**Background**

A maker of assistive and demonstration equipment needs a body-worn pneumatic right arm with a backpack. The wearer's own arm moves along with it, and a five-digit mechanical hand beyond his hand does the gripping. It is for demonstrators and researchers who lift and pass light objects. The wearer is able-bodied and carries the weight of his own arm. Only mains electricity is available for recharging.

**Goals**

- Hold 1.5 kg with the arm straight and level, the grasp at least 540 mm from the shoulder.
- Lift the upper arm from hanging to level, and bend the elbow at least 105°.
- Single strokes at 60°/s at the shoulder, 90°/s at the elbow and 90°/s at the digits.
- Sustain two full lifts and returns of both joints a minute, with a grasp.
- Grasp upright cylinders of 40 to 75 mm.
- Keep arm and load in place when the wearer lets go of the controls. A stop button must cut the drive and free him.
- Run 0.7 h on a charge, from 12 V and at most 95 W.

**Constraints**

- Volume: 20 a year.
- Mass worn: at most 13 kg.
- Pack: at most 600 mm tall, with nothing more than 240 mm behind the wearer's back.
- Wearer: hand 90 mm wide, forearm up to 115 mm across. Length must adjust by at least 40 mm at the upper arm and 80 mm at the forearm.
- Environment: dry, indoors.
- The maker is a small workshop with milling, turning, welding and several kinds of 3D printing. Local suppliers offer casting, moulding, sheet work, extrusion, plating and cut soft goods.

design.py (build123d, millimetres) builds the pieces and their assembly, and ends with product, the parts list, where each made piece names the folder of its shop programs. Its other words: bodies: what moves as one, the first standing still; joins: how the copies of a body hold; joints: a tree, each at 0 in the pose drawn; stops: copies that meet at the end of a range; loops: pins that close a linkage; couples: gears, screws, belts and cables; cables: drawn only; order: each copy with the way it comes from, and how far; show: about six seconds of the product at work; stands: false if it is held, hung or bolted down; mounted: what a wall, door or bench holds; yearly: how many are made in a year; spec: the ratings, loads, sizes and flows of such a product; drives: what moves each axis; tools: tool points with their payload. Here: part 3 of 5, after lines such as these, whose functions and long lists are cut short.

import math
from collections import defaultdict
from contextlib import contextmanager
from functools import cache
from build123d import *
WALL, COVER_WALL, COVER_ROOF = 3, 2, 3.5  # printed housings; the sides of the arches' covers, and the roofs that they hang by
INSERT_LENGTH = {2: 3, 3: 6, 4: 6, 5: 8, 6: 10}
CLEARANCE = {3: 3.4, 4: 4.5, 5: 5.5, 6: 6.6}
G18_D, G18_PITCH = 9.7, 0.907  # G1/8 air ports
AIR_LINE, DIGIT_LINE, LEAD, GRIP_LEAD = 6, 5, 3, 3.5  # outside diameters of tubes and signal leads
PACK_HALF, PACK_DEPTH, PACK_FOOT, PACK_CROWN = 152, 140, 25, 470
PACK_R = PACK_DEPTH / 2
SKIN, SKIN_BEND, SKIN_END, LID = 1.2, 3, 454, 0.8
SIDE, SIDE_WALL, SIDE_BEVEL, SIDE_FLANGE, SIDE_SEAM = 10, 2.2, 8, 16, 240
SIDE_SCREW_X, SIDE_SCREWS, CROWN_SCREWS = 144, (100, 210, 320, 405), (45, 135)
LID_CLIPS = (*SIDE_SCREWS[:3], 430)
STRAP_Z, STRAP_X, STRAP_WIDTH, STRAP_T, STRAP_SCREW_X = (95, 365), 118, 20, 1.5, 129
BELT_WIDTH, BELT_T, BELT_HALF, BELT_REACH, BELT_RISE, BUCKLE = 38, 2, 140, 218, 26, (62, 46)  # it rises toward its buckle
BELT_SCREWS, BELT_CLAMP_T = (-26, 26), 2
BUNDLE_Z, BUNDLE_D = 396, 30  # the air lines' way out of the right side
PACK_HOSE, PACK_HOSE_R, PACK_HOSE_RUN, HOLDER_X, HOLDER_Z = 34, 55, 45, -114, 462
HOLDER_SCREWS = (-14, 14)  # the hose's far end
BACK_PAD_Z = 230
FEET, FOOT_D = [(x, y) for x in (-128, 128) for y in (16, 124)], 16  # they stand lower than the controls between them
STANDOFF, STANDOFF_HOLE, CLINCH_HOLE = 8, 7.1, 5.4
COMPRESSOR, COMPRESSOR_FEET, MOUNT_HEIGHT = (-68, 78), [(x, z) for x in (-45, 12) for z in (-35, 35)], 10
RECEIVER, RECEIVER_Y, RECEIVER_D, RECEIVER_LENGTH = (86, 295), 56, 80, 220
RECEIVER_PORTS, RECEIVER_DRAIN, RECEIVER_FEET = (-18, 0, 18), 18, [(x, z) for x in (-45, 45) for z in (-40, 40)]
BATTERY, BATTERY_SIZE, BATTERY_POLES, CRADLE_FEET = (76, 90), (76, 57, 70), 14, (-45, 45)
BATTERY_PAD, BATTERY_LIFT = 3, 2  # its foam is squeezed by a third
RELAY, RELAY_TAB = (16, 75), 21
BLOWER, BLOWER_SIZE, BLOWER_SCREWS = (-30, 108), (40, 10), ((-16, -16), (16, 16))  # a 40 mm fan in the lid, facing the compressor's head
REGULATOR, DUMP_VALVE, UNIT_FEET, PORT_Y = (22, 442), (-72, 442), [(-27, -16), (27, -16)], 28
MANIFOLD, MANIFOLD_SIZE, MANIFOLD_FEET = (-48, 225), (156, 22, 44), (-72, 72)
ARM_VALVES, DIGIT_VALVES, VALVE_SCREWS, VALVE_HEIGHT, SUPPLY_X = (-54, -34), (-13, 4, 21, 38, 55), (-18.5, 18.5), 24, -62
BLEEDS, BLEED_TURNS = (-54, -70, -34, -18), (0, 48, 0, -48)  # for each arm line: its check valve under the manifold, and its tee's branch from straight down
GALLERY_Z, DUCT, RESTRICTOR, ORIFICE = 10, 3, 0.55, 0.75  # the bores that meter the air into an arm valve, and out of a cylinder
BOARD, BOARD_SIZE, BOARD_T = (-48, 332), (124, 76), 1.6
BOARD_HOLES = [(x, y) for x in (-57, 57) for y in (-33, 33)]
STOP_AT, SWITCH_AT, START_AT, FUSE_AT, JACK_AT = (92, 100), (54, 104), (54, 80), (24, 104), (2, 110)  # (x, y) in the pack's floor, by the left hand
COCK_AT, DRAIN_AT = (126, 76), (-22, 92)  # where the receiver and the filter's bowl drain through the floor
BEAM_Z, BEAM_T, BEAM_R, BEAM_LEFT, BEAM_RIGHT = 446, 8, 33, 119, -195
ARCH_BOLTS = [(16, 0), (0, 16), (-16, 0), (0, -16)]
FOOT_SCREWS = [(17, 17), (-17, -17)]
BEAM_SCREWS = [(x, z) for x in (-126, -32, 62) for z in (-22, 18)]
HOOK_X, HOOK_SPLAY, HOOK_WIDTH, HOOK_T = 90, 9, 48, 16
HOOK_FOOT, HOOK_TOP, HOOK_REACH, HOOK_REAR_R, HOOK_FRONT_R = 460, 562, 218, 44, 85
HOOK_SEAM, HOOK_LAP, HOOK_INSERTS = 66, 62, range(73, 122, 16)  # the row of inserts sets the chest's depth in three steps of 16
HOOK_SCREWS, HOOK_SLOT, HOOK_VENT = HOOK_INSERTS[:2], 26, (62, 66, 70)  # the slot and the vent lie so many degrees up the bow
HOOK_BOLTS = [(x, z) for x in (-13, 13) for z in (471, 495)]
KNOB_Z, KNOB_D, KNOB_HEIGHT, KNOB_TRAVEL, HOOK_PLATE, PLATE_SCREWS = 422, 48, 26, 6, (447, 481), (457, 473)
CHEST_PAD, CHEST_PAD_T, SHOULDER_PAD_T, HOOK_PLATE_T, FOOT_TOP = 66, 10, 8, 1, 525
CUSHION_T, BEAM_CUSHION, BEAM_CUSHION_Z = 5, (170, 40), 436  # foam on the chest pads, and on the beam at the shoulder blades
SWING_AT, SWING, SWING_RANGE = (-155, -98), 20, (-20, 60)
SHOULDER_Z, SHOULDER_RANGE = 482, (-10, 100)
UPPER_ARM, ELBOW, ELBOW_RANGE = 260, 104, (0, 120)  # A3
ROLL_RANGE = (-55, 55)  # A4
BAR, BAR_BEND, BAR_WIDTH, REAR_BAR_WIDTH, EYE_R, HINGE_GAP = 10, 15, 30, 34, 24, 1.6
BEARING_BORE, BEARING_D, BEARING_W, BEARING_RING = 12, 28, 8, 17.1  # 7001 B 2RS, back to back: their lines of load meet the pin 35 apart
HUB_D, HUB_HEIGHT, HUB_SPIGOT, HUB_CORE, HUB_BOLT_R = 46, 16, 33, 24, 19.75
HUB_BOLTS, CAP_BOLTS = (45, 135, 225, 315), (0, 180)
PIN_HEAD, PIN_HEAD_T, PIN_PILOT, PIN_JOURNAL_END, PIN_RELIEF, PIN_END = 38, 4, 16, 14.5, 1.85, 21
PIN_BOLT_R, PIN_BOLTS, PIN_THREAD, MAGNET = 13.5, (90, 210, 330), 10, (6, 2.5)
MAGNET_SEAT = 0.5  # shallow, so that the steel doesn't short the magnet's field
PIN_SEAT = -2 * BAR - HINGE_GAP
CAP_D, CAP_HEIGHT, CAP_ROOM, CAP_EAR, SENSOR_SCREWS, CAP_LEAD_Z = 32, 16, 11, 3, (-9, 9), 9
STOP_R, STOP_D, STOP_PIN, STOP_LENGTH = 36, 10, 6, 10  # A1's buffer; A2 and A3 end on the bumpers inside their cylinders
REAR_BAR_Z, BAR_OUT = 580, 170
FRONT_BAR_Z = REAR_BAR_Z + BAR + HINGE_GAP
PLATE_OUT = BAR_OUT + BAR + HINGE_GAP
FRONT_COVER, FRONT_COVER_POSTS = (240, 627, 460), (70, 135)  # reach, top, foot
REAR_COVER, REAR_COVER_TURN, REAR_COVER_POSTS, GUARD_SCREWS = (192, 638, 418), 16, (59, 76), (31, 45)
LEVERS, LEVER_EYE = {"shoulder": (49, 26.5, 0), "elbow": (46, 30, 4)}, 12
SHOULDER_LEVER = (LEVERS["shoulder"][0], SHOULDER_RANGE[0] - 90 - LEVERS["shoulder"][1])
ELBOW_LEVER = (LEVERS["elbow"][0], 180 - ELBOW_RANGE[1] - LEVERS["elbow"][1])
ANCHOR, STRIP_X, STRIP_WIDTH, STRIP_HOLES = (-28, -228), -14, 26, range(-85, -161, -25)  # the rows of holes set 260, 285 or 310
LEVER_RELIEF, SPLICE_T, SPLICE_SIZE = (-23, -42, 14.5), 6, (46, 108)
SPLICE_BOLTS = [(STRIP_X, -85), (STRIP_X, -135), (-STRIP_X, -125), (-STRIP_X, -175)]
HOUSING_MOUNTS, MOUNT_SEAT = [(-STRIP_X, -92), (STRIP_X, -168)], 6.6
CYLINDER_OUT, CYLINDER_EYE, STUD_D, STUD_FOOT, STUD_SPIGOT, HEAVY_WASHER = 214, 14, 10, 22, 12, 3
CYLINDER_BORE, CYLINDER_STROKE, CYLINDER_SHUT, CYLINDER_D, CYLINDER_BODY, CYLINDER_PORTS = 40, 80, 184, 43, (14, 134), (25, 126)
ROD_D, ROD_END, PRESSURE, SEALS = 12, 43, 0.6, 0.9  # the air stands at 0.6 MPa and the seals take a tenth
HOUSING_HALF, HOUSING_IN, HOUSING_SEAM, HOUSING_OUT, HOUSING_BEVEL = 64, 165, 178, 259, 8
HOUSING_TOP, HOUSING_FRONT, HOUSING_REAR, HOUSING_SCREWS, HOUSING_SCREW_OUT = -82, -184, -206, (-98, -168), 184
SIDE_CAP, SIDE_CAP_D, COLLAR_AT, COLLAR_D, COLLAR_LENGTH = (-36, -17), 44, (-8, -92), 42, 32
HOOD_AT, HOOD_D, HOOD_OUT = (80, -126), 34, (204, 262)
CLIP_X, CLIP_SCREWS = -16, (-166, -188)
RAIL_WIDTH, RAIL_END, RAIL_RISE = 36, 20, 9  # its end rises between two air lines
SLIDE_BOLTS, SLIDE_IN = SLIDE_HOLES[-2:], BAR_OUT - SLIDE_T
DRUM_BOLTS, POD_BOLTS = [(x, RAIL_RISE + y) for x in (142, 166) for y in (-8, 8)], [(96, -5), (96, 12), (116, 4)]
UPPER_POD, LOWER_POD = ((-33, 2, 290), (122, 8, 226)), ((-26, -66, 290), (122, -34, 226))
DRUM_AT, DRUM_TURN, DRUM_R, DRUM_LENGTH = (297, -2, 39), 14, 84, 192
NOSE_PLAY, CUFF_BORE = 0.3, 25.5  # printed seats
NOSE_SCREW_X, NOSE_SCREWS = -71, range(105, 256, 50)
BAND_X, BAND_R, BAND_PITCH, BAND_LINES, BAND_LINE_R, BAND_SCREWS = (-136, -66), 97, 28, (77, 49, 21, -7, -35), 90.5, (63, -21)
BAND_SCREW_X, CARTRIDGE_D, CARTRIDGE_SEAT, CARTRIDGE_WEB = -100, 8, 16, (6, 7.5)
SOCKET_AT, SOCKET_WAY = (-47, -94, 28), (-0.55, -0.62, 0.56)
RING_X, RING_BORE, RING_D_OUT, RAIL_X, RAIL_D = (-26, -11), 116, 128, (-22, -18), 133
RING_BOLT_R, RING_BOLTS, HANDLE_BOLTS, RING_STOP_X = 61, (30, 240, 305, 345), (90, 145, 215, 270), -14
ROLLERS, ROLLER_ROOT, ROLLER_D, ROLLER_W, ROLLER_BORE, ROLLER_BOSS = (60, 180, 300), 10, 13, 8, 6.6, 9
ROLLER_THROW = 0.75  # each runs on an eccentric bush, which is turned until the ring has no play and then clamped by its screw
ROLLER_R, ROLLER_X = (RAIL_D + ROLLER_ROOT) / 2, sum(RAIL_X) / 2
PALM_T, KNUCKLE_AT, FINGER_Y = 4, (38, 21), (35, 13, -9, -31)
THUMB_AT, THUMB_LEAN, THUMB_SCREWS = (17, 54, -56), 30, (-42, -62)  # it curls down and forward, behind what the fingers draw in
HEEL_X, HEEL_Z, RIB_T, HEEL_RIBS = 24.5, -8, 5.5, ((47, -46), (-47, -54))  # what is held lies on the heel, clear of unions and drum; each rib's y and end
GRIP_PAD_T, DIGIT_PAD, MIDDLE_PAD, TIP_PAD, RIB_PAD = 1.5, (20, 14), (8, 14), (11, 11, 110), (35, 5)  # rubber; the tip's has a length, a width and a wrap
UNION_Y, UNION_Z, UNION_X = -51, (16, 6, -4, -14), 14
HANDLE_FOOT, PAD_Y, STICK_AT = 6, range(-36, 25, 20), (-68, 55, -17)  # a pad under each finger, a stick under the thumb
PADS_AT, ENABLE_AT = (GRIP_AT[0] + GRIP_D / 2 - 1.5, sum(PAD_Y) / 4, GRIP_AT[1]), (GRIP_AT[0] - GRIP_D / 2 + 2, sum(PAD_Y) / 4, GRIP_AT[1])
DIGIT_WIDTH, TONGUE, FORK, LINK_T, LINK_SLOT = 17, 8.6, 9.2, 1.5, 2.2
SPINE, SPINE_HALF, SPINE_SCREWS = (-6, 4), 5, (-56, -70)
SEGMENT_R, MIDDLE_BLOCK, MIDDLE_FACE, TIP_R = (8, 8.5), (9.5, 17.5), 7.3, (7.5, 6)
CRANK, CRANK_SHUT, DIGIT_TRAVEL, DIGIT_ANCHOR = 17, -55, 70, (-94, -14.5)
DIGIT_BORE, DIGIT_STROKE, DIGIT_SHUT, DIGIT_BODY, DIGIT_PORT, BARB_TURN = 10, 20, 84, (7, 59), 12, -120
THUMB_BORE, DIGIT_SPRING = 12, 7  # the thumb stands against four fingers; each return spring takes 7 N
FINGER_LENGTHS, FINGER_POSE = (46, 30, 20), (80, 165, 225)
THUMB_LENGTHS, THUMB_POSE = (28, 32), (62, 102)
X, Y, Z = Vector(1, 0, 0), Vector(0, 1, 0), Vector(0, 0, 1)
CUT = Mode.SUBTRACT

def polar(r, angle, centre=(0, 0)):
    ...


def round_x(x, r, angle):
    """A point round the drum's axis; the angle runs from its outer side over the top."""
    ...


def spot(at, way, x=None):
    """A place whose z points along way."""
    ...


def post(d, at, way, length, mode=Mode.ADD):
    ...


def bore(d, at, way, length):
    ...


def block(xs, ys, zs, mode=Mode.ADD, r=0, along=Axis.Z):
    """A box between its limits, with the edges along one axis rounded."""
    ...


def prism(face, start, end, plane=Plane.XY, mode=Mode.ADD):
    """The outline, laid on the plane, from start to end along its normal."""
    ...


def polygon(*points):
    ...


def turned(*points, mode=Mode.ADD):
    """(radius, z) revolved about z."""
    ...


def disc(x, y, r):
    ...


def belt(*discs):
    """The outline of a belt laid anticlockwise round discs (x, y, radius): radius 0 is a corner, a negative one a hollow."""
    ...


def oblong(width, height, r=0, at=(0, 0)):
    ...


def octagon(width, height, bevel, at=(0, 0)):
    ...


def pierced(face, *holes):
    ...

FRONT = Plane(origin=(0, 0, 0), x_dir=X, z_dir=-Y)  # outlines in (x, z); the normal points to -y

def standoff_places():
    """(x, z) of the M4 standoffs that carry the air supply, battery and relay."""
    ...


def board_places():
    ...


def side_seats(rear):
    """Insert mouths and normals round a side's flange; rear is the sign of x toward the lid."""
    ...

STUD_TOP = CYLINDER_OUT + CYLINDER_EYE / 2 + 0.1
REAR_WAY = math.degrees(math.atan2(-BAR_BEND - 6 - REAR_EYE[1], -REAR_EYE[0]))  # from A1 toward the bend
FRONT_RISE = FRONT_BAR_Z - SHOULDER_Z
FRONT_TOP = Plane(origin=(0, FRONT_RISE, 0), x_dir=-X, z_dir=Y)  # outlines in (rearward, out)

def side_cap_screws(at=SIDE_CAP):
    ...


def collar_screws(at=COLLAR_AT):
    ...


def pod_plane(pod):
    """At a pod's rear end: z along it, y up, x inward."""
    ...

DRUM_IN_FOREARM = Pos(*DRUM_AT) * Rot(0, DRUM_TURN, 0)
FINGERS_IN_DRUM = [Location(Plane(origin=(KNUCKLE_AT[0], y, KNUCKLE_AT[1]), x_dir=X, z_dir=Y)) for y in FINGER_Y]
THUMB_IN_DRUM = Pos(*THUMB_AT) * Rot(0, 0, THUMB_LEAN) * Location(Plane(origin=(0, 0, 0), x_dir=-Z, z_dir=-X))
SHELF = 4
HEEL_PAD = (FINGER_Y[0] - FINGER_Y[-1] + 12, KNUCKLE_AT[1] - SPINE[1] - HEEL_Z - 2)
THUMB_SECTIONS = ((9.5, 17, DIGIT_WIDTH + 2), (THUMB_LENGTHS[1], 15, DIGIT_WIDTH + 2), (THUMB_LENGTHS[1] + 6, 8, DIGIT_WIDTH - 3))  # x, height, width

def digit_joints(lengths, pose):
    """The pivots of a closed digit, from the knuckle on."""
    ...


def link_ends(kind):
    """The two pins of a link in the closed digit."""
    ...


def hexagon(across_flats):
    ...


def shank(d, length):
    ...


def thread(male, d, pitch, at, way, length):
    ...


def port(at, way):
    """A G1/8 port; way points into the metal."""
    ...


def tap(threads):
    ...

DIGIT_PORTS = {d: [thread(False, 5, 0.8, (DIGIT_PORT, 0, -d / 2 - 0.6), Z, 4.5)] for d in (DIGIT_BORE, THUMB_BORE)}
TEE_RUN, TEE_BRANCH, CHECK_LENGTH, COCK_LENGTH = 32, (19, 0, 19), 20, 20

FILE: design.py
def waist(inset):
    """From above, with its flat on the lower strap at y = 0."""
    rear, front = BELT_HALF - 50, BELT_HALF - 40
    return belt((50, -rear, rear - inset), (-50, -rear, rear - inset), (-40, front - BELT_REACH, front - inset), (40, front - BELT_REACH, front - inset))


@cache
def make_waist_belt():
    """Its two ends lie in the buckle; the spare length is left off."""
    half = BELT_WIDTH / 2
    with BuildPart() as band:
        prism(pierced(waist(0), waist(BELT_T)), -half, half + BELT_RISE)
        prism(polygon((0, -half), (0, half), (-BELT_REACH, half + BELT_RISE), (-BELT_REACH, BELT_RISE - half)), -BELT_HALF - 1, BELT_HALF + 1, Plane.YZ, Mode.INTERSECT)
        block((-5, 5), (-BELT_REACH, BELT_T - BELT_REACH), (-half, half + BELT_RISE), CUT)
        for x in BELT_SCREWS:
            bore(CLEARANCE[4], (x, 0, 0), -Y, BELT_T)
    return band.part


@cache
def make_buckle():
    """The origin is on the belt's face; z points forward. Its cam lever is the raised plate."""
    width, height = BUCKLE
    with BuildPart() as buckle:
        prism(oblong(width, height, 5), -BELT_T - 1.5, 3)
        prism(octagon(width - 20, height - 4, 6, (-6, 0)), 3, 5)
        block((width / 2 - 11, width / 2 - 5), (6 - height / 2, height / 2 - 6), (0, 3), CUT)
        block((-width, width), (-BELT_WIDTH / 2 - 0.5, BELT_WIDTH / 2 + 0.5), (-BELT_T, 0), CUT)
    return buckle.part


@cache
def make_sensor():
    """z = 0 is its back, the chip points to -z."""
    with BuildPart() as sensor:
        post(24, (0, 0, 0), -Z, 1.2)
        block((-2.5, 2.5), (-2, 2), (-2.7, -1.2))
        block((-4, 4), (7, 11), (-4.4, -1.2))
        for x in SENSOR_SCREWS:
            bore(2.4, (x, 0, 0), -Z, 1.2)
    return sensor.part


@cache
def make_force_pads():
    with BuildPart() as pads:
        block((0, 0.4), (PAD_Y[0] - PADS_AT[1] - 7, PAD_Y[-1] - PADS_AT[1] + 7), (-5, 5))
        for y in PAD_Y:
            post(9, (0.4, y - PADS_AT[1], 0), X, 0.6)
    return pads.part


@cache
def make_thumb_stick():
    with BuildPart() as stick:
        prism(oblong(17, 17, 1.5), 0, 4.5)
        turned((0, 4.5), (4.5, 4.5), (2, 7), (2, 9.5), (7, 10), (7, 12), (0, 13))
    return stick.part


@cache
def make_enabling_switch():
    """z = 0 lies on the grip, under the ball of the hand."""
    with BuildPart() as switch:
        prism(oblong(21.6, 9.6, 1), -9, 0)
        prism(oblong(26, 12, 2), 0, 1)
        prism(oblong(21, 9, 4), 1, 5)
    return switch.part


COMPRESSOR_PORT = [port((60, 32, 62), -X)]
MOUNT_THREADS = [thread(True, 4, 0.7, (0, 0, 0), -Z, 6), thread(False, 4, 0.7, (0, 0, MOUNT_HEIGHT), -Z, 6)]
RECEIVER_THREADS = [*[port((0, y, RECEIVER_LENGTH / 2), -Z) for y in RECEIVER_PORTS], *[port((x, 0, -RECEIVER_LENGTH / 2), Z) for x in (0, RECEIVER_DRAIN)]]
REGULATOR_PORTS, DUMP_PORTS = ([port((s * half, PORT_Y - STANDOFF, 0), X * -s) for s in (1, -1)] for half in (20, 14))
ARM_PORTS, DIGIT_VALVE_PORT = [port((0, VALVE_HEIGHT, z), -Y) for z in (-7.5, 7.5)], [thread(False, 5, 0.8, (0, VALVE_HEIGHT, 0), -Y, 5)]
EXHAUSTS = (-22, 38)
MANIFOLD_PORTS = [port((SUPPLY_X, MANIFOLD_SIZE[1] / 2, MANIFOLD_SIZE[2] / 2), -Z), *[port((x, 9, MANIFOLD_SIZE[2] / 2), -Z) for x in EXHAUSTS],
                  *[port((x, 9, -MANIFOLD_SIZE[2] / 2), Z) for x in BLEEDS]]
MANIFOLD_THREADS = [*MANIFOLD_PORTS, *[thread(False, 3, 0.5, (x, MANIFOLD_SIZE[1], z), -Y, 8) for x in (*ARM_VALVES, *DIGIT_VALVES) for z in VALVE_SCREWS]]


@cache
def make_compressor():
    """Like the other units of the pack, it lies as it is fitted, with y = 0 at its feet."""
    with BuildPart() as unit:
        block((-54, 21), (0, 2), (-42, 42), r=6, along=Axis.Y)
        block((-40, 20), (2, 10), (-12, 12))
        post(52, (-66, 32, 0), X, 82)
        block((-56, -44), (54, 62), (-8, 8))
        post(56, (16, 32, 0), X, 44)
        post(30, (40, 32, 0), Z, 54)
        for z in range(32, 52, 5):
            block((21, 59), (14, 50), (z, z + 2), r=4)
        block((20, 60), (13, 51), (54, 70), r=4)
        post(18, (20, 32, 62), -X, 16)
        tap(COMPRESSOR_PORT)
        for x, z in COMPRESSOR_FEET:
            bore(CLEARANCE[4], (x, 0, z), Y, 2)
    return unit.part


@cache
def make_rubber_mount():
    with BuildPart() as mount:
        turned(*shank(4, 6), (2, 0), (7.5, 0), (6.5, MOUNT_HEIGHT / 2), (7.5, MOUNT_HEIGHT), (0, MOUNT_HEIGHT))
        tap(MOUNT_THREADS)
    return mount.part


@cache
def make_receiver():
    r, h, foot = RECEIVER_D / 2, RECEIVER_LENGTH / 2, STANDOFF - RECEIVER_Y
    half = [(28, h), (36, h - 5), (r, h - 14)]
    with BuildPart() as tank:
        turned((0, h), *half, *[(a, -z) for a, z in half[::-1]], (0, -h))
        for x, z in RECEIVER_FEET:
            block((0, x + math.copysign(5, x)), (foot, foot + 2), (z - 7, z + 7))
            block((0, x / 2), (foot, 10 - r), (z - 1, z + 1))
            bore(CLEARANCE[4], (x, foot, z), Y, 2)
        turned((0, h - 8), (30, h - 8), (r - 2, h - 16), (r - 2, 16 - h), (30, 8 - h), (0, 8 - h), mode=CUT)
        tap(RECEIVER_THREADS)
    return tank.part


@cache
def make_port_unit(d, high):
    """A relief valve, pressure switch or silencer on its G1/8 stub."""
    with BuildPart() as unit:
        turned((2, -6), (G18_D / 2, -6), (G18_D / 2, 0), (d / 2, 0), (d / 2, high - 2), (d / 2 - 2, high), (0, high), (0, 2), (2, 2))
        prism(pierced(hexagon(14), disc(0, 0, 3)), 0, 5)
    return unit.part


def unit_foot():
    block((-33, 33), (0, 2), (-22, 8), r=4, along=Axis.Y)
    for x, z in UNIT_FEET:
        bore(CLEARANCE[4], (x, 0, z), Y, 2)


@cache
def make_regulator():
    y = PORT_Y - STANDOFF
    with BuildPart() as unit:
        unit_foot()
        block((-20, 20), (2, y + 18), (-16, 16), r=4)
        post(28, (0, y, 16), Z, 34)
        post(30, (0, y, -16), -Z, 46)
        post(10, (0, y, -62), -Z, 10)
        bore(AIR_LINE + 0.2, (0, y, -72), Z, 9)
        post(26, (0, y + 18, 0), Y, 12)
        tap(REGULATOR_PORTS)
        bore(5, (-20, y, 0), X, 40)
    return unit.part


@cache
def make_dump_valve():
    y = PORT_Y - STANDOFF
    with BuildPart() as unit:
        unit_foot()
        block((-14, 14), (2, y + 10), (-12, 12), r=2)
        block((-11, 11), (y - 11, y + 11), (12, 42), r=3)
        post(11, (0, y, -12), -Z, 16)
        tap(DUMP_PORTS)
        bore(4, (-14, y, 0), X, 28)
    return unit.part


@cache
def make_manifold():
    length, high, width = MANIFOLD_SIZE
    with BuildPart() as unit:
        block((-length / 2, length / 2), (0, high), (-width / 2, width / 2))
        tap(MANIFOLD_THREADS)
        for start, z in ((min(BLEEDS) - 2, -GALLERY_Z), (ARM_VALVES[0] - 2, GALLERY_Z)):  # the supply gallery below, the exhaust above
            bore(7, (start, high / 2, z), X, DIGIT_VALVES[-1] + 4 - start)
            for x in (*ARM_VALVES, *DIGIT_VALVES):
                bore(DUCT, (x, high / 2, z), Y, high)
        for k, t in enumerate(MANIFOLD_PORTS):
            bore(5, t["to"], Vector(t["to"]) - Vector(t["from"]), 4 if k else 24)
        for x in MANIFOLD_FEET:
            bore(CLEARANCE[4], (x, 0, 0), Y, 4)
            bore(8.5, (x, 4, 0), Y, high)
    return unit.part


def valve(width, ports):
    with BuildPart() as unit:
        block((-width / 2, width / 2), (0, VALVE_HEIGHT), (-23, 23), r=1.5)
        block((0.5 - width / 2, width / 2 - 0.5), (1, VALVE_HEIGHT + 2), (23, 48), r=2)
        tap(ports)
        for t in ports:
            bore(3, (0, 0, t["to"][2]), Y, VALVE_HEIGHT)
        for z in VALVE_SCREWS:
            bore(CLEARANCE[3], (0, 0, z), Y, VALVE_HEIGHT)
    return unit.part


@cache
def make_arm_valve():
    return valve(18, ARM_PORTS)


@cache
def make_digit_valve():
    return valve(15, DIGIT_VALVE_PORT)


@cache
def make_battery():
    w, d, h = BATTERY_SIZE
    with BuildPart() as unit:
        block((-w / 2, w / 2), (0, d), (-h / 2, h / 2), r=8)
        for x in (-BATTERY_POLES, 0, BATTERY_POLES):  # minus, charge inlet, plus
            post(6, (x, d, -10), Y, 3)
    return unit.part


@cache
def make_blower():
    """z = 0 lies on the lid."""
    side, depth = BLOWER_SIZE
    with BuildPart() as unit:
        prism(pierced(oblong(side, side, 4), disc(0, 0, side / 2 - 1.5), *[disc(*at, CLEARANCE[3] / 2) for at in BLOWER_SCREWS]), 0, depth)
        post(20, (0, 0, 1), Z, depth - 1)
        block((1 - side / 2, side / 2 - 1), (-1.5, 1.5), (depth - 1.5, depth))
        with Locations(Pos(0, 0, 4.5)), PolarLocations(13.5, 7):
            Box(8, 7, 0.8, rotation=(40, 0, 0))
    return unit.part


@cache
def make_relay():
    with BuildPart() as unit:
        block((-14, 14), (0, 26), (-14, 14), r=2, along=Axis.Y)
        block((-6, 6), (0, 2), (13, RELAY_TAB + 6), r=2, along=Axis.Y)
        for x, z in ((-8, 0), (8, 0), (0, 8), (0, -8)):
            block((x - 0.4, x + 0.4), (26, 36), (z - 3, z + 3))
        bore(CLEARANCE[4], (0, 0, RELAY_TAB), Y, 2)
    return unit.part


STOP_THREAD, FUSE_THREAD, START_THREAD = [thread(True, 22, 1, (0, 0, 0), -Z, 12)], [thread(True, 12, 1, (0, 0, 0), -Z, 10)], [thread(True, 7, 0.75, (0, 0, -SKIN), Z, 5)]


@cache
def make_stop_button():
    with BuildPart() as unit:
        turned((0, -38), (9, -38), (9, -12), (11, -12), (11, 0), (14.5, 0), (14.5, 4), (9, 4), (9, 10), (16, 10), (16, 16), (10, 20), (0, 20))
    return unit.part


@cache
def make_start_button():
    """It goes in from behind the panel."""
    with BuildPart() as unit:
        turned((0, -14), (4.75, -14), (4.75, -SKIN), (3.5, -SKIN), (3.5, 4), (2, 4), (2, 9), (0, 9))
        block((-3, 3), (-0.3, 0.3), (-19.1, -14))
    return unit.part


@cache
def make_drain_cock():
    """Its handle is under the floor, its push-in mouth inside."""
    with BuildPart() as unit:
        turned((AIR_LINE / 2 + 0.1, -COCK_LENGTH), (5, -COCK_LENGTH), (5, -10), (6, -10), (6, 0), (6, 16), (3.5, 19), (1.5, 19), (1.5, 9 - COCK_LENGTH), (AIR_LINE / 2 + 0.1, 9 - COCK_LENGTH))
        prism(pierced(hexagon(15), disc(0, 0, 3)), 0, 4)
        post(6, (0, 5, 10), Y, 4)
        block((-9, 9), (9, 12), (7, 13), r=2, along=Axis.Y)
    return unit.part


@cache
def make_fuse_holder():
    with BuildPart() as unit:
        turned((0, -32), (5, -32), (5, -10), (6, -10), (6, 0), (8, 0), (8, 3), (6, 3), (6, 10), (0, 10))
    return unit.part


@cache
def make_rocker():
    with BuildPart() as unit:
        block((-9.5, 9.5), (-6.35, 6.35), (-11, 0))
        block((-10.5, 10.5), (-7.5, 7.5), (0, 2))
        block((-3.9, 3.9), (-2.4, 2.4), (-17.1, -11))
        prism(polygon((-8.3, 2), (8.3, 2), (8.3, 5.1), (-8.3, 3)), -5, 5, FRONT)
    return unit.part


@cache
def make_jack():
    with BuildPart() as unit:
        turned((0, -13), (3.25, -13), (3.25, -8), (4, -8), (4, 0), (5, 0), (5, 2), (2.85, 2), (2.85, -7), (1, -7), (1, 1), (0, 1))
    return unit.part


# ---------------------------------------------------------------- where each copy goes, and in what order
# The lines and leads are drawn in as each cover goes on; the order lists only the pieces

places, bodies, joins, order = defaultdict(list), {"frame": []}, [], []
bench = [order]  # the list of steps that is being written


def xyz(frame, *at):
    return [round(v, 4) for v in (frame * Pos(*at)).position]


def aim(frame, way):
    return [round(v, 6) for v in ((frame * Pos(Vector(way))).position - frame.position).normalized()]


def put(piece, at, body="frame"):
    places[piece].append(at)
    copy = f"{piece}-{len(places[piece])}"
    bodies.setdefault(body, []).append(copy)
    return copy


def step(copies, frame=None, way=Z, travel=30, **more):
    """The copies go in together, from the side that way points to."""
    bench[-1].append({"put": list(copies), **({"from": aim(frame, way), "travel": travel} if frame is not None else {}), **more})


def first(piece, at, body="frame"):
    step([copy := put(piece, at, body)])
    return copy


def fit(piece, at, body="frame", way=Z, travel=30, join=None):
    step([copy := put(piece, at, body)], at, way, travel)
    if join:
        joins.append([copy, *join])
    return copy


def fit_all(piece, spots, body="frame", way=Z, travel=12, join=None):
    return [fit(piece, at, body, way, travel, join) for at in spots]


def screws(kind, d, length, spots, body="frame"):  # those that go into metal get a drop of thread locker, as do the hinge and rod nuts
    return fit_all(f"{kind} screw M{d}x{length}", spots, body, Z, length + 1)


def inserts(size, host, spots, body="frame"):
    return fit_all(f"Insert M{size}", spots, body, Z, INSERT_LENGTH[size] + 1, (host, "press"))


@contextmanager
def aside(name, frame, way=Z, travel=60, **more):
    """What is fitted within is built aside, and then goes in as one."""
    bench.append([])
    yield
    steps = bench.pop()
    bench[-1].append({"group": name, "steps": steps})
    step(["@" + name], frame, way, travel, **more)


def ring_of(frame, r, angles, z, way=Z):
    return [frame * spot((*polar(r, a), z), way) for a in angles]


def toward(a, b, z=0):
    """At a, with x pointing to b."""
    return Pos(*a, z) * Rot(0, 0, math.degrees(math.atan2(b[1] - a[1], b[0] - a[0])))


WORLD = Location()
ARM = Pos(*SWING_AT, SHOULDER_Z) * Rot(0, 0, SWING) * spot((0, 0, 0), -X, -Y)
FOREARM = ARM * Pos(0, -UPPER_ARM, 0) * Rot(0, 0, ELBOW - 90)
DRUM = FOREARM * DRUM_IN_FOREARM
SWING_HINGE = ARM * FRONT_TOP.location * Pos(0, 0, BAR) * Rot(0, 0, -90)
SHOULDER_HINGE, ELBOW_HINGE = (frame * Pos(0, 0, BAR_OUT) * Rot(0, 180, 0) for frame in (ARM, FOREARM))
BEAM = Pos(0, 0, BEAM_Z) * FRONT.location
SIDES = {s: spot((s * PACK_HALF, PACK_R, 0), X * s, Y * s) for s in (1, -1)}
BOARD_FRAME = spot((BOARD[0], STANDOFF, BOARD[1]), Y, -X)
BLOWER_FRAME = Pos(BLOWER[0], PACK_DEPTH - SKIN, BLOWER[1]) * FRONT.location
joints, loops, couples, drives, stops = [], [], [], [], []


def on_plate(unit, y=STANDOFF):
    return Pos(unit[0], y, unit[1])


def in_floor(at):
    return spot((*at, PACK_FOOT), -Z, X)


def at_port(frame, t, x=None):
    return frame * spot(t["from"], Vector(t["from"]) - Vector(t["to"]), x)


def joint(name, on, moves, frame, kind="hinge", way=Z, **more):
    joints.append({"name": name, "type": kind, "on": on, "moves": moves, "at": xyz(frame, 0, 0, 0), "axis": aim(frame, way), **more})


TEES = [at_port(on_plate(MANIFOLD) * Pos(x, MANIFOLD_SIZE[1], 0), t, -Z) for x in ARM_VALVES for t in ARM_PORTS]
TEES = [tee * Rot(0, 0, turn) for tee, turn in zip(TEES, BLEED_TURNS)]


def build_harness():
    plate = first("Back plate", WORLD)
    fit_all("Standoff M4", [spot((x, 0, z), Y) for x, z in standoff_places()], way=-Z, join=(plate, "press"))
    fit_all("Standoff M3", [spot((x, 0, z), Y) for x, z in board_places()], way=-Z, join=(plate, "press"))
    fit_all("Clinch nut", [spot((HOLDER_X + x, PACK_DEPTH - SKIN, HOLDER_Z), -Y) for x in HOLDER_SCREWS], join=(plate, "press"))
    fit_all("Clinch nut", [*[spot((x, SKIN, STRAP_Z[0]), Y) for x in BELT_SCREWS], *[Pos(*at, PACK_FOOT + SKIN) for at in FEET]], join=(plate, "press"))
    fit_all("Foot", [in_floor(at) for at in FEET])
    screws("Button", 4, 8, [in_floor(at) * Pos(0, 0, 4) for at in FEET])
    beam = fit("Beam", BEAM)
    screws("Button", 5, 8, [spot((x, SKIN, BEAM_Z + z), Y) for x, z in BEAM_SCREWS])
    for z in STRAP_Z:
        step([put("Strap", Pos(0, 0, z))], in_place="threaded")
        for s in (-1, 1):
            screws("Button", 4, 10, [spot((s * STRAP_SCREW_X, 0, z), -Y)])
            fit("Washer M4", spot((s * STRAP_SCREW_X, SKIN + STRAP_T, z), Y), travel=8)
            fit("Nut M4", spot((s * STRAP_SCREW_X, SKIN + STRAP_T + 0.8, z), Y), travel=8)
    fit("Back pad", Pos(0, 0, BACK_PAD_Z) * FRONT.location, join=(plate, "glue"))
    fit("Beam cushion", Pos(0, -BEAM_T, BEAM_CUSHION_Z) * FRONT.location, join=(beam, "glue"))
    # The waist belt is clamped to the plate over the lower strap; buckled, it holds the pack's foot against the arm's pitch and roll, some 55 and 30 N
    rear = Pos(0, -STRAP_T, STRAP_Z[0])
    step([put("Waist belt", rear), put("Buckle", rear * Pos(0, -BELT_REACH, BELT_RISE) * FRONT.location)], WORLD, -Y)
    fit("Belt clamp", rear * FRONT.offset(BELT_T).location)
    screws("Button", 4, 10, [rear * spot((x, -BELT_T - BELT_CLAMP_T, 0), -Y) for x in BELT_SCREWS])
    for s, hand in ((1, "Left"), (-1, "Right")):
        foot = Pos(s * HOOK_X, -BEAM_T, 0)
        hook = foot * Rot(0, 0, s * HOOK_SPLAY)
        with aside(f"{hand} root", WORLD, -Y):
            root = first(f"{hand} hook root", foot)
            inserts(4, root, [hook * Pos(0, -y, HOOK_TOP - HOOK_T / 2) for y in HOOK_INSERTS])
        fit_all("Washer M5", [foot * spot((x, -12, z), -Y) for x, z in HOOK_BOLTS])
        screws("Cap", 5, 20, [foot * spot((x, -13, z), -Y) for x, z in HOOK_BOLTS])
        with aside(f"{hand} hook", WORLD, Z):
            bow = first("Hook", hook)
            inserts(3, bow, [hook * spot((0, 1 - HOOK_REACH, z), -Y) for z in PLATE_SCREWS])
            fit("Hook plate", hook * FRONT.offset(HOOK_REACH - 1).location)
            screws("Button", 3, 6, [hook * spot((0, -HOOK_REACH, z), -Y) for z in PLATE_SCREWS])
            back = hook * spot((0, HOOK_T - HOOK_REACH, KNOB_Z), -Y, X)
            pad = fit("Chest pad", back, way=-Z)
            fit("Pad bolt", back * spot((0, 0, -6), -Z, X), travel=40)
            fit("Chest cushion", back * spot((0, 0, -CHEST_PAD_T), -Z, X), join=(pad, "glue"))
            with aside(f"{hand} knob", back):
                knob = first("Knob", back * Pos(0, 0, HOOK_T))
                inserts(6, knob, [back * spot((0, 0, HOOK_T), -Z)])
        screws("Button", 4, 14, [hook * Pos(0, -y, HOOK_TOP) for y in HOOK_SCREWS])
        fit("Shoulder pad", hook, way=(0, 0.5, -1), join=(bow, "glue"))

def build_air_supply():
    for x, z in COMPRESSOR_FEET:
        fit("Rubber mount", on_plate(COMPRESSOR) * spot((x, 0, z), Y))
    compressor = on_plate(COMPRESSOR, STANDOFF + MOUNT_HEIGHT)
    fit("Compressor", compressor, way=Y, travel=140)
    screws("Button", 4, 6, [compressor * spot((x, 2, z), Y) for x, z in COMPRESSOR_FEET])
    fit("Head fitting", at_port(compressor, COMPRESSOR_PORT[0]), travel=8)
    for piece, unit, ports in (("Regulator", REGULATOR, REGULATOR_PORTS), ("Dump valve", DUMP_VALVE, DUMP_PORTS)):
        with aside(piece, WORLD, (0, 1, -0.6), 150):
            first(piece, on_plate(unit))
            fit_all("Fitting 6", [at_port(on_plate(unit), t) for t in ports])
        screws("Button", 4, 8, [on_plate(unit) * spot((x, 2, z), Y) for x, z in UNIT_FEET])
    tank = on_plate(RECEIVER, RECEIVER_Y)
    with aside("receiver", WORLD, Y, 140):
        first("Receiver", tank)
        for piece, t in zip(("Fitting 6", "Relief valve", "Pressure switch", "Check valve", "Fitting 6"), RECEIVER_THREADS):
            fit(piece, at_port(tank, t, -X))
    screws("Button", 4, 8, [on_plate(RECEIVER) * spot((x, 2, z), Y) for x, z in RECEIVER_FEET])
    manifold = on_plate(MANIFOLD)
    with aside("valves", WORLD, Y, 140):
        body = first("Manifold", manifold)
        fit_all("Restrictor", [manifold * spot((x, MANIFOLD_SIZE[1], -GALLERY_Z), Y) for x in ARM_VALVES], join=(body, "press"))
        for piece, t in zip(("Fitting 6", "Silencer", "Silencer", *["Bleed valve"] * len(BLEEDS)), MANIFOLD_PORTS):
            fit(piece, at_port(manifold, t))
        for x in (*ARM_VALVES, *DIGIT_VALVES):
            at, arm = manifold * Pos(x, MANIFOLD_SIZE[1], 0), x in ARM_VALVES
            fit("Arm valve" if arm else "Digit valve", at, way=Y)
            screws("Cap", 3, 30, [at * spot((0, VALVE_HEIGHT, z), Y) for z in VALVE_SCREWS])
            if not arm:
                fit("Fitting 5", at_port(at, DIGIT_VALVE_PORT[0]), travel=12)
    screws("Button", 4, 10, [manifold * spot((x, 4, 0), Y) for x in MANIFOLD_FEET])
    fit_all("Tee", TEES, travel=100)


def build_electrics():
    fit("Control board", BOARD_FRAME, travel=140)
    screws("Button", 3, 6, [BOARD_FRAME * Pos(x, y, BOARD_T) for x, y in BOARD_HOLES])
    fit("Relay", on_plate(RELAY), way=Y, travel=140)
    screws("Button", 4, 8, [on_plate(RELAY) * spot((0, 2, RELAY_TAB), Y)])
    fit("Battery pad", on_plate(BATTERY, SKIN) * spot((0, 0, 0), Y, X), travel=140, join=("Back plate-1", "glue"))
    fit("Battery", on_plate(BATTERY, SKIN + BATTERY_LIFT), way=Y, travel=140)
    fit("Battery cradle", on_plate(BATTERY, SKIN), way=Y, travel=140)
    screws("Button", 4, 10, [on_plate(BATTERY) * spot((0, 4, z), Y) for z in CRADLE_FEET])
    fit("Main switch", in_floor(SWITCH_AT), join=("Back plate-1", "snap"))
    fit("Start button", in_floor(START_AT), way=-Z, travel=12)
    fit("Start nut", in_floor(START_AT))
    fit("Drain grommet", in_floor(DRAIN_AT), join=("Back plate-1", "snap"))
    for piece, nut, at in (("Stop button", "Button nut", STOP_AT), ("Fuse holder", "Fuse nut", FUSE_AT), ("Charging socket", "Socket nut", JACK_AT), ("Drain cock", "Fuse nut", COCK_AT)):
        fit(piece, in_floor(at), travel=45)
        fit(nut, Pos(*at, PACK_FOOT + SKIN), travel=40)


def build_sides():
    for s, upper in ((1, "Left side"), (-1, "Right side")):
        seats = [(at.Y < SIDE_SEAM, SIDES[s] * spot(at, way)) for at, way in side_seats(s)]
        for piece in ("Lower side", upper):
            own = [at for low, at in seats if low == (piece == "Lower side")]
            with aside(f"{piece} {s}", SIDES[s], Z, 40):
                side = first(piece, SIDES[s])
                inserts(4, side, own)
                if piece == "Left side":
                    cuff = fit("Pack gland", SIDES[s] * Pos(0, PACK_CROWN, SIDE + 1))
                    fit("Gland nut", SIDES[s] * spot((0, PACK_CROWN, SIDE - SIDE_WALL), -Z))
                if piece == "Right side":
                    fit("Grommet", SIDES[s] * Pos(0, BUNDLE_Z, SIDE), join=(side, "snap"))
            screws("Button", 4, 8, [at * Pos(0, 0, SKIN) for at in own if aim(at, Z)[1] < 0.99])
    holder = Pos(HOLDER_X, PACK_DEPTH, HOLDER_Z)
    fit("Hose holder", holder, way=Y)
    screws("Button", 4, 8, [holder * spot((x, 4, 0), Y) for x in HOLDER_SCREWS])
    eye = spot((HOLDER_X, PACK_R + 2 * PACK_HOSE_R, PACK_CROWN), X, Y)
    far = fit("Pack gland", eye * Pos(0, 0, 2))
    fit("Gland nut", eye * spot((0, 0, -2), -Z))
    step([hose := put("Pack hose", WORLD)], in_place="threaded")
    joins.extend([end, hose, "clamp"] for end in (cuff, far))


def close_pack():
    """Last of all, when the lines are laid and the air is tested and set."""
    face = PACK_DEPTH - SKIN + LID
    with aside("lid", None, path=[[0, 5, 0], [0, 0, -20], [0, 80, 0]]):
        first("Rear lid", FRONT.offset(-face).location)
        fit("Blower", BLOWER_FRAME)
        screws("Button", 3, 16, [BLOWER_FRAME * spot((*at, -LID), -Z) for at in BLOWER_SCREWS])
        fit_all("Nut M3", [BLOWER_FRAME * Pos(*at, BLOWER_SIZE[1]) for at in BLOWER_SCREWS])
    for s in (1, -1):
        for z in LID_CLIPS:
            at = spot((s * SIDE_SCREW_X, face, z), Y, X * s)
            fit("Lid clip", at, travel=12)
            screws("Button", 4, 12, [at * Pos(0, 0, 5)])


def hub_on_bar(at, body, pin_body):
    """Two bearings and their sleeve in a hub, screwed into its bar."""
    with aside(f"hub of {body} on {pin_body}", at, Z, 40):
        hub = first("Hub", at, body)
        for z, way in ((-BAR, -Z), (HUB_HEIGHT - BEARING_W, Z)):
            outer = put("Bearing outer ring", at * Pos(0, 0, z), body)
            step([outer, put("Bearing inner ring", at * Pos(0, 0, z), pin_body)], at, way, 12)
            joins.append([outer, hub, "press"])
            if z < 0:
                fit("Bearing sleeve", at * Pos(0, 0, z + BEARING_W), pin_body)
    screws("Cap", 3, 25, ring_of(at, HUB_BOLT_R, HUB_BOLTS, HUB_HEIGHT), body)


def pin_in_bar(at, body):
    with aside(f"pin {len(places['Hinge pin'])}", at, -Z, 50):
        pin = first("Hinge pin", at, body)
        fit("Magnet", at * Pos(0, 0, PIN_END - MAGNET_SEAT), body, join=(pin, "glue"))
    screws("Countersunk", 4, 12, ring_of(at, PIN_BOLT_R, PIN_BOLTS, PIN_SEAT - PIN_HEAD_T + 0.02, -Z), body)


def close_hinge(at, body, pin_body):
    """The nut draws the inner rings tight; the cap brings the sensor over the magnet."""
    fit("Hinge nut", at * Pos(0, 0, HUB_HEIGHT), pin_body)
    cap = at * Pos(0, 0, HUB_HEIGHT)
    with aside(f"cap of {body} on {pin_body}", at, Z, 20):
        inserts(2, first("Sensor cap", cap, body), [cap * spot((x, 0, CAP_ROOM), -Z) for x in SENSOR_SCREWS], body)
        fit("Angle sensor", cap * Pos(0, 0, CAP_ROOM), body, -Z)
        screws("Cap", 2, 4, [cap * spot((x, 0, CAP_ROOM - 1.2), -Z) for x in SENSOR_SCREWS], body)
    screws("Button", 3, 8, ring_of(cap, HUB_BOLT_R, CAP_BOLTS, CAP_EAR), body)


def build_arches():
    fit("Rear bar", Pos(BEAM_RIGHT, 0, BEAM_Z), way=-X)
    foot = BEAM * Pos(BEAM_RIGHT, 0, BEAM_T)
    screws("Cap", 6, 16, [foot * Pos(x, y, 0) for x, y in ARCH_BOLTS])
    fit("Arch foot", foot, travel=20)
    screws("Button", 4, 12, [foot * Pos(x, y, 6) for x, y in FOOT_SCREWS])
    pin_in_bar(Pos(*SWING_AT, FRONT_BAR_Z + BAR), "frame")
    washer = fit("Friction washer", Pos(*SWING_AT, REAR_BAR_Z + BAR), travel=50, join=("Rear bar-1", "glue"))
    with aside("front arch", WORLD, Z):
        bar = first("Front bar", ARM, "arch")
        hub_on_bar(SWING_HINGE, "arch", "frame")
        hub_on_bar(SHOULDER_HINGE, "arch", "upper arm")
        under = ARM * spot((0, FRONT_RISE, STOP_R), -Y)
        pin = fit("Stop pin", under * Pos(0, 0, -BAR), "arch", join=(bar, "press"))
        swing_buffer = fit("Buffer", under, "arch", join=(pin, "press"))
    close_hinge(SWING_HINGE, "arch", "frame")
    guard = Pos(*SWING_AT, REAR_BAR_Z) * Rot(0, 0, REAR_WAY)
    step([put("Hinge guard", guard)], path=[[0, 0, -6], [-110, 0, 0]])
    screws("Button", 4, 12, [guard * spot((x, 0, -4), -Z) for x in GUARD_SCREWS])
    reach = [a - SWING for a in SWING_RANGE]
    # The felt drags about 1 N m against the spring of the lines; when the wearer leans, it is his arm that holds the swing
    joint("swing", "frame", "arch", Pos(*SWING_AT, FRONT_BAR_Z), range=reach, holds_by=[washer, bar])
    stops.extend({"joint": "swing", "at": a, "between": [swing_buffer, "Rear bar-1"]} for a in reach)


def cover_arches():
    front, rear = Pos(*SWING_AT, 0) * Rot(0, 0, SWING + 90), Pos(*SWING_AT, 0) * Rot(0, 0, REAR_COVER_TURN)
    fit("Front cover", front, "arch", travel=200)
    screws("Button", 4, 12, [front * Pos(0, y, FRONT_BAR_Z + BAR + 4) for y in FRONT_COVER_POSTS], "arch")
    fit("Rear cover", rear, travel=230)
    screws("Button", 4, 12, [Pos(*polar(r, REAR_WAY, SWING_AT), REAR_BAR_Z + BAR + 4) for r in REAR_COVER_POSTS])


def build_bones():
    lower = ARM * Pos(0, -UPPER_ARM, 0) * Rot(0, 0, 180)
    with aside("upper arm", ARM, Z):
        first("Splice", ARM * Pos(0, 0, PLATE_OUT - SPLICE_T), "upper arm")
        for frame, bolts in ((ARM, SPLICE_BOLTS[:2]), (lower, SPLICE_BOLTS[2:])):
            fit("Arm plate", frame * Pos(0, 0, PLATE_OUT), "upper arm")
            screws("Button", 6, 16, [ARM * spot((x, y, PLATE_OUT - SPLICE_T), -Z) for x, y in bolts], "upper arm")
            pin_in_bar(frame * Pos(0, 0, BAR_OUT) * Rot(0, 180, 0), "upper arm")
    close_hinge(SHOULDER_HINGE, "arch", "upper arm")
    with aside("forearm", ARM, -Z, 50):
        first("Forearm rail", FOREARM * Pos(0, 0, BAR_OUT), "forearm")
        hub_on_bar(ELBOW_HINGE, "forearm", "upper arm")
    close_hinge(ELBOW_HINGE, "forearm", "upper arm")
    # Each travel ends on the bumpers in its cylinder, so that no stop outside takes the air's force
    joint("shoulder", "arch", "upper arm", ARM * Pos(0, 0, PLATE_OUT), range=list(SHOULDER_RANGE))
    joint("elbow", "upper arm", "forearm", FOREARM * Pos(0, 0, PLATE_OUT), range=[a - ELBOW for a in ELBOW_RANGE])


CYLINDERS = {"shoulder": (ANCHOR, polar(*SHOULDER_LEVER), "arch"),
             "elbow": ((-ANCHOR[0], -UPPER_ARM - ANCHOR[1]), polar(ELBOW_LEVER[0], ELBOW_LEVER[1] + ELBOW - 90, (0, -UPPER_ARM)), "forearm")}
THROTTLE_TURNS = {"shoulder": (0, 0), "elbow": (80, -135)}  # the way each mouth faces, from the rod


def throttles(name):
    barrel = ARM * toward(*CYLINDERS[name][:2], CYLINDER_OUT)
    return [barrel * Pos(x, 0, CYLINDER_D / 2) * Rot(0, 0, turn) for x, turn in zip(CYLINDER_PORTS, THROTTLE_TURNS[name])]


def lever_arm(name, travel):
    """A cylinder's leverage in mm, so many degrees from where it is drawn in."""
    radius, start, _ = LEVERS[name]
    lever = polar(radius, -90 - start - travel)
    return abs(lever[0] * ANCHOR[1] - lever[1] * ANCHOR[0]) / math.dist(lever, ANCHOR)


def stud_washers(at, under, body):
    """One under the bar and one over the eye; gives their free faces."""
    fit("Heavy washer", inner := ARM * spot((*at, under), -Z), body)
    fit("Washer M6", outer := ARM * Pos(*at, STUD_TOP), body)
    return inner * Pos(0, 0, HEAVY_WASHER), outer * Pos(0, 0, 1.6)


def build_cylinder(name, area, level, speed):
    """area: of the piston's side that lifts, in mm2. level: the travel at which the arm is straight and level; the rating is taken there,
    after the seals' drag, because the load is greatest there and the lever short. At mid-travel it gives nine tenths of its peak."""
    anchor, lever, lever_body = CYLINDERS[name]
    length, barrel = math.dist(anchor, lever), ARM * toward(anchor, lever, CYLINDER_OUT)
    eye, case, rod = barrel * Pos(length, 0, 0), f"{name} barrel", f"{name} rod"
    radius, _, out = LEVERS[name]
    fit("Anchor stud", ARM * Pos(*anchor, PLATE_OUT + BAR), "upper arm")
    fit("Lever stud", ARM * Pos(*lever, BAR_OUT + BAR), lever_body, travel=45)
    with aside(f"{name} cylinder", ARM, Z):
        step(pair := [put("Cylinder barrel", barrel, case), put("Piston rod", eye * Pos(-out, 0, 0), rod)])
        fit("Rod nut", eye * spot((-ROD_END - 5, 0, 0), X, Y), rod)
        fit("Rod end", eye, rod, X)
        fit_all("Throttle", throttles(name), case)
    # The lever's through bolt is drawn up to 11 kN, the anchor's to 8; 7.2 and 4.7 keep the studs' feet shut under the cylinder's whole force
    inner, outer = stud_washers(anchor, PLATE_OUT, "upper arm")
    screws("Button", 6, 55, [outer], "upper arm")  # its low head passes under the arch's cover
    fit("Nut M6", inner, "upper arm")
    inner, outer = stud_washers(lever, BAR_OUT, lever_body)
    screws("Cap", 6, 65, [inner], lever_body)
    fit("Nut M6", outer, lever_body)
    joint(f"{name} anchor", "upper arm", case, barrel)
    joint(f"{name} stroke", case, rod, eye, "slide", X, range=[CYLINDER_SHUT + out - length, CYLINDER_SHUT + out + CYLINDER_STROKE - length])
    loops.append({"between": [rod, lever_body], "at": xyz(eye, 0, 0, 0), "axis": aim(ARM, Z)})
    force = PRESSURE * area
    drives.append({"joint": name, "by": pair, "rated": round(SEALS * force * lever_arm(name, level) / 1000, 1), "peak": round(force * radius / 1000, 1), "speed": speed})


HOOD = ARM * Pos(*HOOD_AT, HOOD_OUT[1])
POD_CUFFS = [FOREARM * pod_plane(pod).location * Rot(180, 0, 0) for pod in (UPPER_POD, LOWER_POD)]
SOCKET = DRUM * spot(SOCKET_AT, SOCKET_WAY)


def build_housing():
    body = "upper arm"
    seats = [ARM * spot((s * (HOUSING_HALF - WALL), y, HOUSING_SCREW_OUT), X * s) for s in (-1, 1) for y in HOUSING_SCREWS]
    with aside("inner housing", ARM, -Z, 40):
        inserts(4, first("Inner housing", ARM, body), seats, body)
    screws("Button", 4, 12, [ARM * spot((x, y, PLATE_OUT - SPLICE_T - MOUNT_SEAT), -Z) for x, y in HOUSING_MOUNTS], body)
    with aside("outer housing", ARM, Z, 100):
        shell = first("Outer housing", ARM, body)
        for piece, at, holes in (("Side cap", SIDE_CAP, side_cap_screws()), ("Collar", COLLAR_AT, collar_screws())):
            with aside(piece, ARM, Z, 20):
                inserts(3, first(piece, ARM * Pos(*at, HOUSING_OUT), body), [ARM * spot((x, y, HOUSING_OUT), -Z) for x, y in holes], body)
            screws("Button", 3, 8, [ARM * spot((x, y, HOUSING_OUT - WALL), -Z) for x, y in holes], body)
        with aside("lead clip", ARM, -Z, 90):
            clip = first("Lead clip", ARM * spot((CLIP_X, sum(CLIP_SCREWS) / 2, HOUSING_OUT - WALL), -Z, X), body)
            inserts(3, clip, [ARM * Pos(CLIP_X, y, HOUSING_OUT - WALL) for y in CLIP_SCREWS], body)
        screws("Button", 3, 8, [ARM * Pos(CLIP_X, y, HOUSING_OUT) for y in CLIP_SCREWS], body)
        fit("Hose cuff", HOOD, body, join=(shell, "glue"))
    screws("Button", 4, 8, [at * Pos(0, 0, WALL) for at in seats], body)


def digit_cylinder(frame):
    """The barrel's place, and how far the rod's eye stands from it."""
    crank = polar(CRANK, CRANK_SHUT)
    return frame * toward(DIGIT_ANCHOR, crank), math.dist(DIGIT_ANCHOR, crank)


def barb_place(frame, thumb):
    """The fingers' barbs point to the rear and outward, away from the wearer's hand."""
    return at_port(digit_cylinder(frame)[0], DIGIT_PORTS[THUMB_BORE if thumb else DIGIT_BORE][0], X if thumb else (*polar(1, BARB_TURN), 0))


def on_face(frame, a, b):
    """Midway between two points (x, y) of a segment's palm side, with z out of it."""
    return frame * toward([(p + q) / 2 for p, q in zip(a, b)], b) * spot((0, 0, 0), Y, X)


def build_digit(name, frame):
    thumb = name == "thumb"
    kind, lengths, pose = ("Thumb", THUMB_LENGTHS, THUMB_POSE) if thumb else ("Finger", FINGER_LENGTHS, FINGER_POSE)
    at = [frame * Pos(*point) * Rot(0, 0, angle) for point, angle in zip(digit_joints(lengths, pose), pose)]
    one, two, three, bar, tip_bar, case, rod = (f"{name} {part}" for part in ("first", "second", "third", "link", "tip link", "barrel", "rod"))
    pin = lambda length, point, host, body: fit(f"Pin 3x{length}", point * Pos(0, 0, -length / 2), body, travel=20, join=(host, "press"))
    start, end = link_ends(kind.lower())

    base = first(f"{kind} knuckle", frame, "hand")
    if not thumb:
        inserts(3, base, [frame * spot((x, SPINE[1], 0), Y) for x in SPINE_SCREWS], "hand")
    fit(f"{kind} link", frame * toward(start, end, -LINK_T / 2), bar, X)
    pin(8, frame * Pos(*start), base, "hand")
    if thumb:
        second = fit("Thumb tip", at[1], two, X)
        fit("Digit pad", on_face(at[1], *[(x, high / 2) for x, high, _ in THUMB_SECTIONS[:2]]), two, travel=4, join=(second, "glue"))
    else:
        with aside(f"{name} tip", frame, Y, 40):
            second = first("Middle segment", at[1], two)
            tip = fit("Finger tip", at[2], three, X)
            pin(16, at[2], tip, three)
            taper = math.degrees(math.asin((TIP_R[0] - TIP_R[1]) / lengths[2]))
            fit("Tip pad", at[2] * Pos(lengths[2], 0) * Rot(0, 0, -taper), three, (1, 1, 0), 6, (tip, "glue"))
            fit("Middle pad", on_face(at[1], *[(x, MIDDLE_FACE) for x in MIDDLE_BLOCK]), two, travel=4, join=(second, "glue"))
    pin(8, frame * Pos(*end), second, two)
    segment = fit(f"{kind} segment", at[0], one, -Y)
    for point in at[:2]:
        pin(16, point, segment, one)
    after = {"after": {"thumb": -DIGIT_TRAVEL}} if name == "middle" else {}  # as in a fist, the closed thumb lies across this tip's way
    joint(name, "hand", one, at[0], range=[-DIGIT_TRAVEL, 0], **after)
    joint(two, one, two, at[1])
    joint(bar, "hand", bar, frame * Pos(*start))
    loops.append({"between": [bar, two], "at": xyz(frame, *end, 0), "axis": aim(frame, Z)})

    if not thumb:
        fit("Digit pad", on_face(at[0], *zip((0, lengths[0]), SEGMENT_R)), one, travel=4, join=(segment, "glue"))
        start, end = link_ends("tip")
        under = -DIGIT_WIDTH / 2 - 0.3 - LINK_T
        fit("Tip link", frame * toward(start, end, under), tip_bar, -Z)
        for point, host, body in ((start, segment, one), (end, tip, three)):
            fit("Link stud", frame * spot((*point, under - 0.3), -Z), body, join=(host, "press"))
        joint(three, two, three, at[2])
        joint(tip_bar, one, tip_bar, frame * Pos(*start, under))
        loops.append({"between": [tip_bar, three], "at": xyz(frame, *end, under), "axis": aim(frame, Z)})

    barrel, length = digit_cylinder(frame)
    eye = barrel * Pos(length, 0, 0)
    cylinder, d = ("Thumb", THUMB_BORE) if thumb else ("Digit", DIGIT_BORE)
    step(pair := [put(f"{cylinder} barrel", barrel, case), put(f"{cylinder} rod", eye, rod)], frame, -Y)
    pin(10, barrel, base, "hand")
    pin(16, eye, segment, one)
    fit("Thumb throttle" if thumb else "Barb", barb_place(frame, thumb), case)
    joint(f"{name} anchor", "hand", case, barrel)
    joint(f"{name} stroke", case, rod, eye, "slide", X, range=[DIGIT_SHUT - length, DIGIT_SHUT + DIGIT_STROKE - length])
    loops.append({"between": [rod, one], "at": xyz(eye, 0, 0, 0), "axis": aim(frame, Z)})
    peak = (PRESSURE * math.pi * d**2 / 4 - DIGIT_SPRING) * CRANK / 1000
    drives.append({"joint": name, "by": pair, "rated": round(0.85 * peak, 2), "peak": round(peak, 2), "speed": 90})


FINGERS = dict(zip(("index", "middle", "ring", "little"), (DRUM * frame for frame in FINGERS_IN_DRUM)))
THUMB = DRUM * THUMB_IN_DRUM
RING = DRUM * spot((0, 0, 0), X, Z)
UNIONS = [DRUM * spot((RING_X[1] + PALM_T + 8, UNION_Y, z), X, round_x(0, 1, angle)) for z, angle in zip(UNION_Z, (-25, -70, -100, -130))]


def build_hand():
    palm = first("Palm", DRUM, "hand")
    heel = lambda y, z, along: DRUM * spot((HEEL_X, y, z), X, along)
    fit("Heel pad", heel(sum(FINGER_Y) / 4, HEEL_Z + HEEL_PAD[1] / 2 + 1, Y), "hand", join=(palm, "glue"))
    fit_all("Rib pad", [heel(y, end + RIB_PAD[0] / 2, Z) for y, end in HEEL_RIBS], "hand", join=(palm, "glue"))
    seats = [THUMB * spot((x, sum(SPINE) / 2, SPINE_HALF), -Z) for x in THUMB_SCREWS]
    inserts(3, palm, seats, "hand")
    with aside("thumb", THUMB, -Z):
        build_digit("thumb", THUMB)
    screws("Button", 3, 16, [seat * Pos(0, 0, 2 * SPINE_HALF) for seat in seats], "hand")
    for name, frame in FINGERS.items():
        with aside(name, frame, X, 110):
            build_digit(name, frame)
        screws("Button", 3, 8, [frame * spot((x, SPINE[1] + SHELF, 0), Y) for x in SPINE_SCREWS], "hand")
    return palm


def build_handle():
    with aside("handle", DRUM, -X):
        handle = first("Handle", DRUM, "hand")
        fit("Force pads", DRUM * Pos(*PADS_AT), "hand", X, 5, (handle, "glue"))
        fit("Enabling switch", DRUM * spot(ENABLE_AT, -X, Y), "hand", join=(handle, "glue"))
        fit("Thumb stick", DRUM * spot(STICK_AT, -X, Y), "hand", join=(handle, "glue"))
    screws("Button", 3, 12, [DRUM * spot(round_x(RING_X[0] - HANDLE_FOOT, RING_BOLT_R, a), -X) for a in HANDLE_BOLTS], "hand")


def build_forearm():
    body = "forearm"
    with aside("pods", FOREARM, Z):
        pods = first("Pods", FOREARM, body)
        inserts(4, pods, [FOREARM * spot((x, y, BAR_OUT + BAR), -Z) for x, y in POD_BOLTS], body)
        cuffs = fit_all("Hose cuff", POD_CUFFS, body, join=(pods, "glue"))
    screws("Countersunk", 4, 16, [FOREARM * spot((x, y, BAR_OUT + 0.02), -Z) for x, y in POD_BOLTS], body)
    radial = lambda x, r, angles: [DRUM * spot(round_x(x, r, a), round_x(0, 1, a)) for a in angles]
    with aside("drum", FOREARM, (1, 0, -1), 60):
        drum = first("Drum", DRUM, body)
        inserts(5, drum, [FOREARM * Pos(x, y, SLIDE_IN) for x, y in DRUM_BOLTS], body)
        inserts(4, drum, radial(BAND_SCREW_X, DRUM_R, BAND_SCREWS), body)
        fit("Liner", DRUM, body, -X, 80, (drum, "glue"))
        with aside("band", DRUM, round_x(0, 1, BAND_LINES[2])):
            band = first("Air band", DRUM, body)
            for angle in BAND_LINES:
                ends = [DRUM * spot(round_x(x, BAND_LINE_R, angle), way) for x, way in zip(BAND_X, (-X, X))]
                rear = fit("Cartridge", ends[0], body, travel=18, join=(band, "press"))
                tube = fit("Band tube", ends[1] * Pos(0, 0, -CARTRIDGE_WEB[1]), body, travel=65, join=(rear, "press"))
                joins.append([tube, fit("Cartridge", ends[1], body, travel=18, join=(band, "press")), "press"])
        screws("Button", 4, 12, radial(BAND_SCREW_X, DRUM_R + 6, BAND_SCREWS), body)
        fit("Forearm slide", FOREARM * Pos(0, 0, SLIDE_IN), body, (-1, 0, 0.3))
        screws("Countersunk", 5, 16, [FOREARM * Pos(x, y, BAR_OUT - 0.05) for x, y in DRUM_BOLTS], body)
    fit_all("Heavy washer", [FOREARM * Pos(x, RAIL_RISE, BAR_OUT + BAR) for x in SLIDE_BOLTS], body)
    screws("Cap", 6, 20, [FOREARM * Pos(x, RAIL_RISE, BAR_OUT + BAR + HEAVY_WASHER) for x in SLIDE_BOLTS], body)
    with aside("wrist", DRUM, X, 90):
        nose = first("Drum nose", DRUM, body)
        inserts(3, nose, radial(NOSE_SCREW_X, DRUM_R - WALL - NOSE_PLAY, NOSE_SCREWS), body)
        half_throw = math.degrees(math.asin(ROLLER_THROW / 2 / ROLLER_R))  # the bushes stand at mid-setting
        seats = [DRUM * spot(round_x(ROLLER_X + ROLLER_W / 2 + 0.2, ROLLER_R, a), -X, round_x(0, 1, a + 90 + half_throw)) for a in ROLLERS]
        inserts(3, nose, seats, body)
        socket = fit("Hose cuff", SOCKET, body, join=(nose, "glue"))
        with aside("roll ring", DRUM, -X, 80):
            ring = first("Roll ring", RING, "hand")
            stop = fit("Roll stop", RING * spot((RING_BORE / 2, 0, RING_STOP_X), X), "hand", join=(ring, "press"))
            for k, (angle, seat) in enumerate(zip(ROLLERS, seats), 1):
                at = seat * Pos(ROLLER_THROW, 0, ROLLER_W / 2 + 0.2)
                step([roller := put("Roller", at, f"roller {k}")], DRUM, round_x(0, 1, angle), 10)
                joint(f"roller {k}", body, f"roller {k}", at)
                couples.append({"follows": f"roller {k}", "drive": "roll", "between": [roller, ring], "friction": True})
        fit_all("Roller axle", seats, body)
        screws("Button", 3, 16, [seat * Pos(0, 0, ROLLER_W + 2.4) for seat in seats], body)
        with aside("hand", None, path=[list(Vector(aim(DRUM, way)) * s) for way, s in ((X, 14), (-Z, 5), (X, 90))]):
            palm = build_hand()
        screws("Button", 3, 10, [DRUM * spot(round_x(RING_X[1] + PALM_T, RING_BOLT_R, a), X) for a in RING_BOLTS], "hand")
        fit_all("Union", UNIONS, "hand", travel=14, join=(palm, "press"))  # knurled
        build_handle()
    screws("Button", 3, 8, radial(NOSE_SCREW_X, DRUM_R, NOSE_SCREWS), body)
    step([hose := put("Lower hose", FOREARM, body)], in_place="threaded")
    joins.extend([end, hose, "clamp"] for end in (cuffs[1], socket))
    joint("roll", body, "hand", RING, range=list(ROLL_RANGE), holds_by="hand")  # the wearer turns and holds it by the handle
    stops.extend({"joint": "roll", "at": a, "between": [stop, nose]} for a in ROLL_RANGE)


build_harness()
build_air_supply()
build_electrics()
build_sides()
build_arches()
build_bones()
build_cylinder("shoulder", math.pi * CYLINDER_BORE**2 / 4, 90 - SHOULDER_RANGE[0], 60)
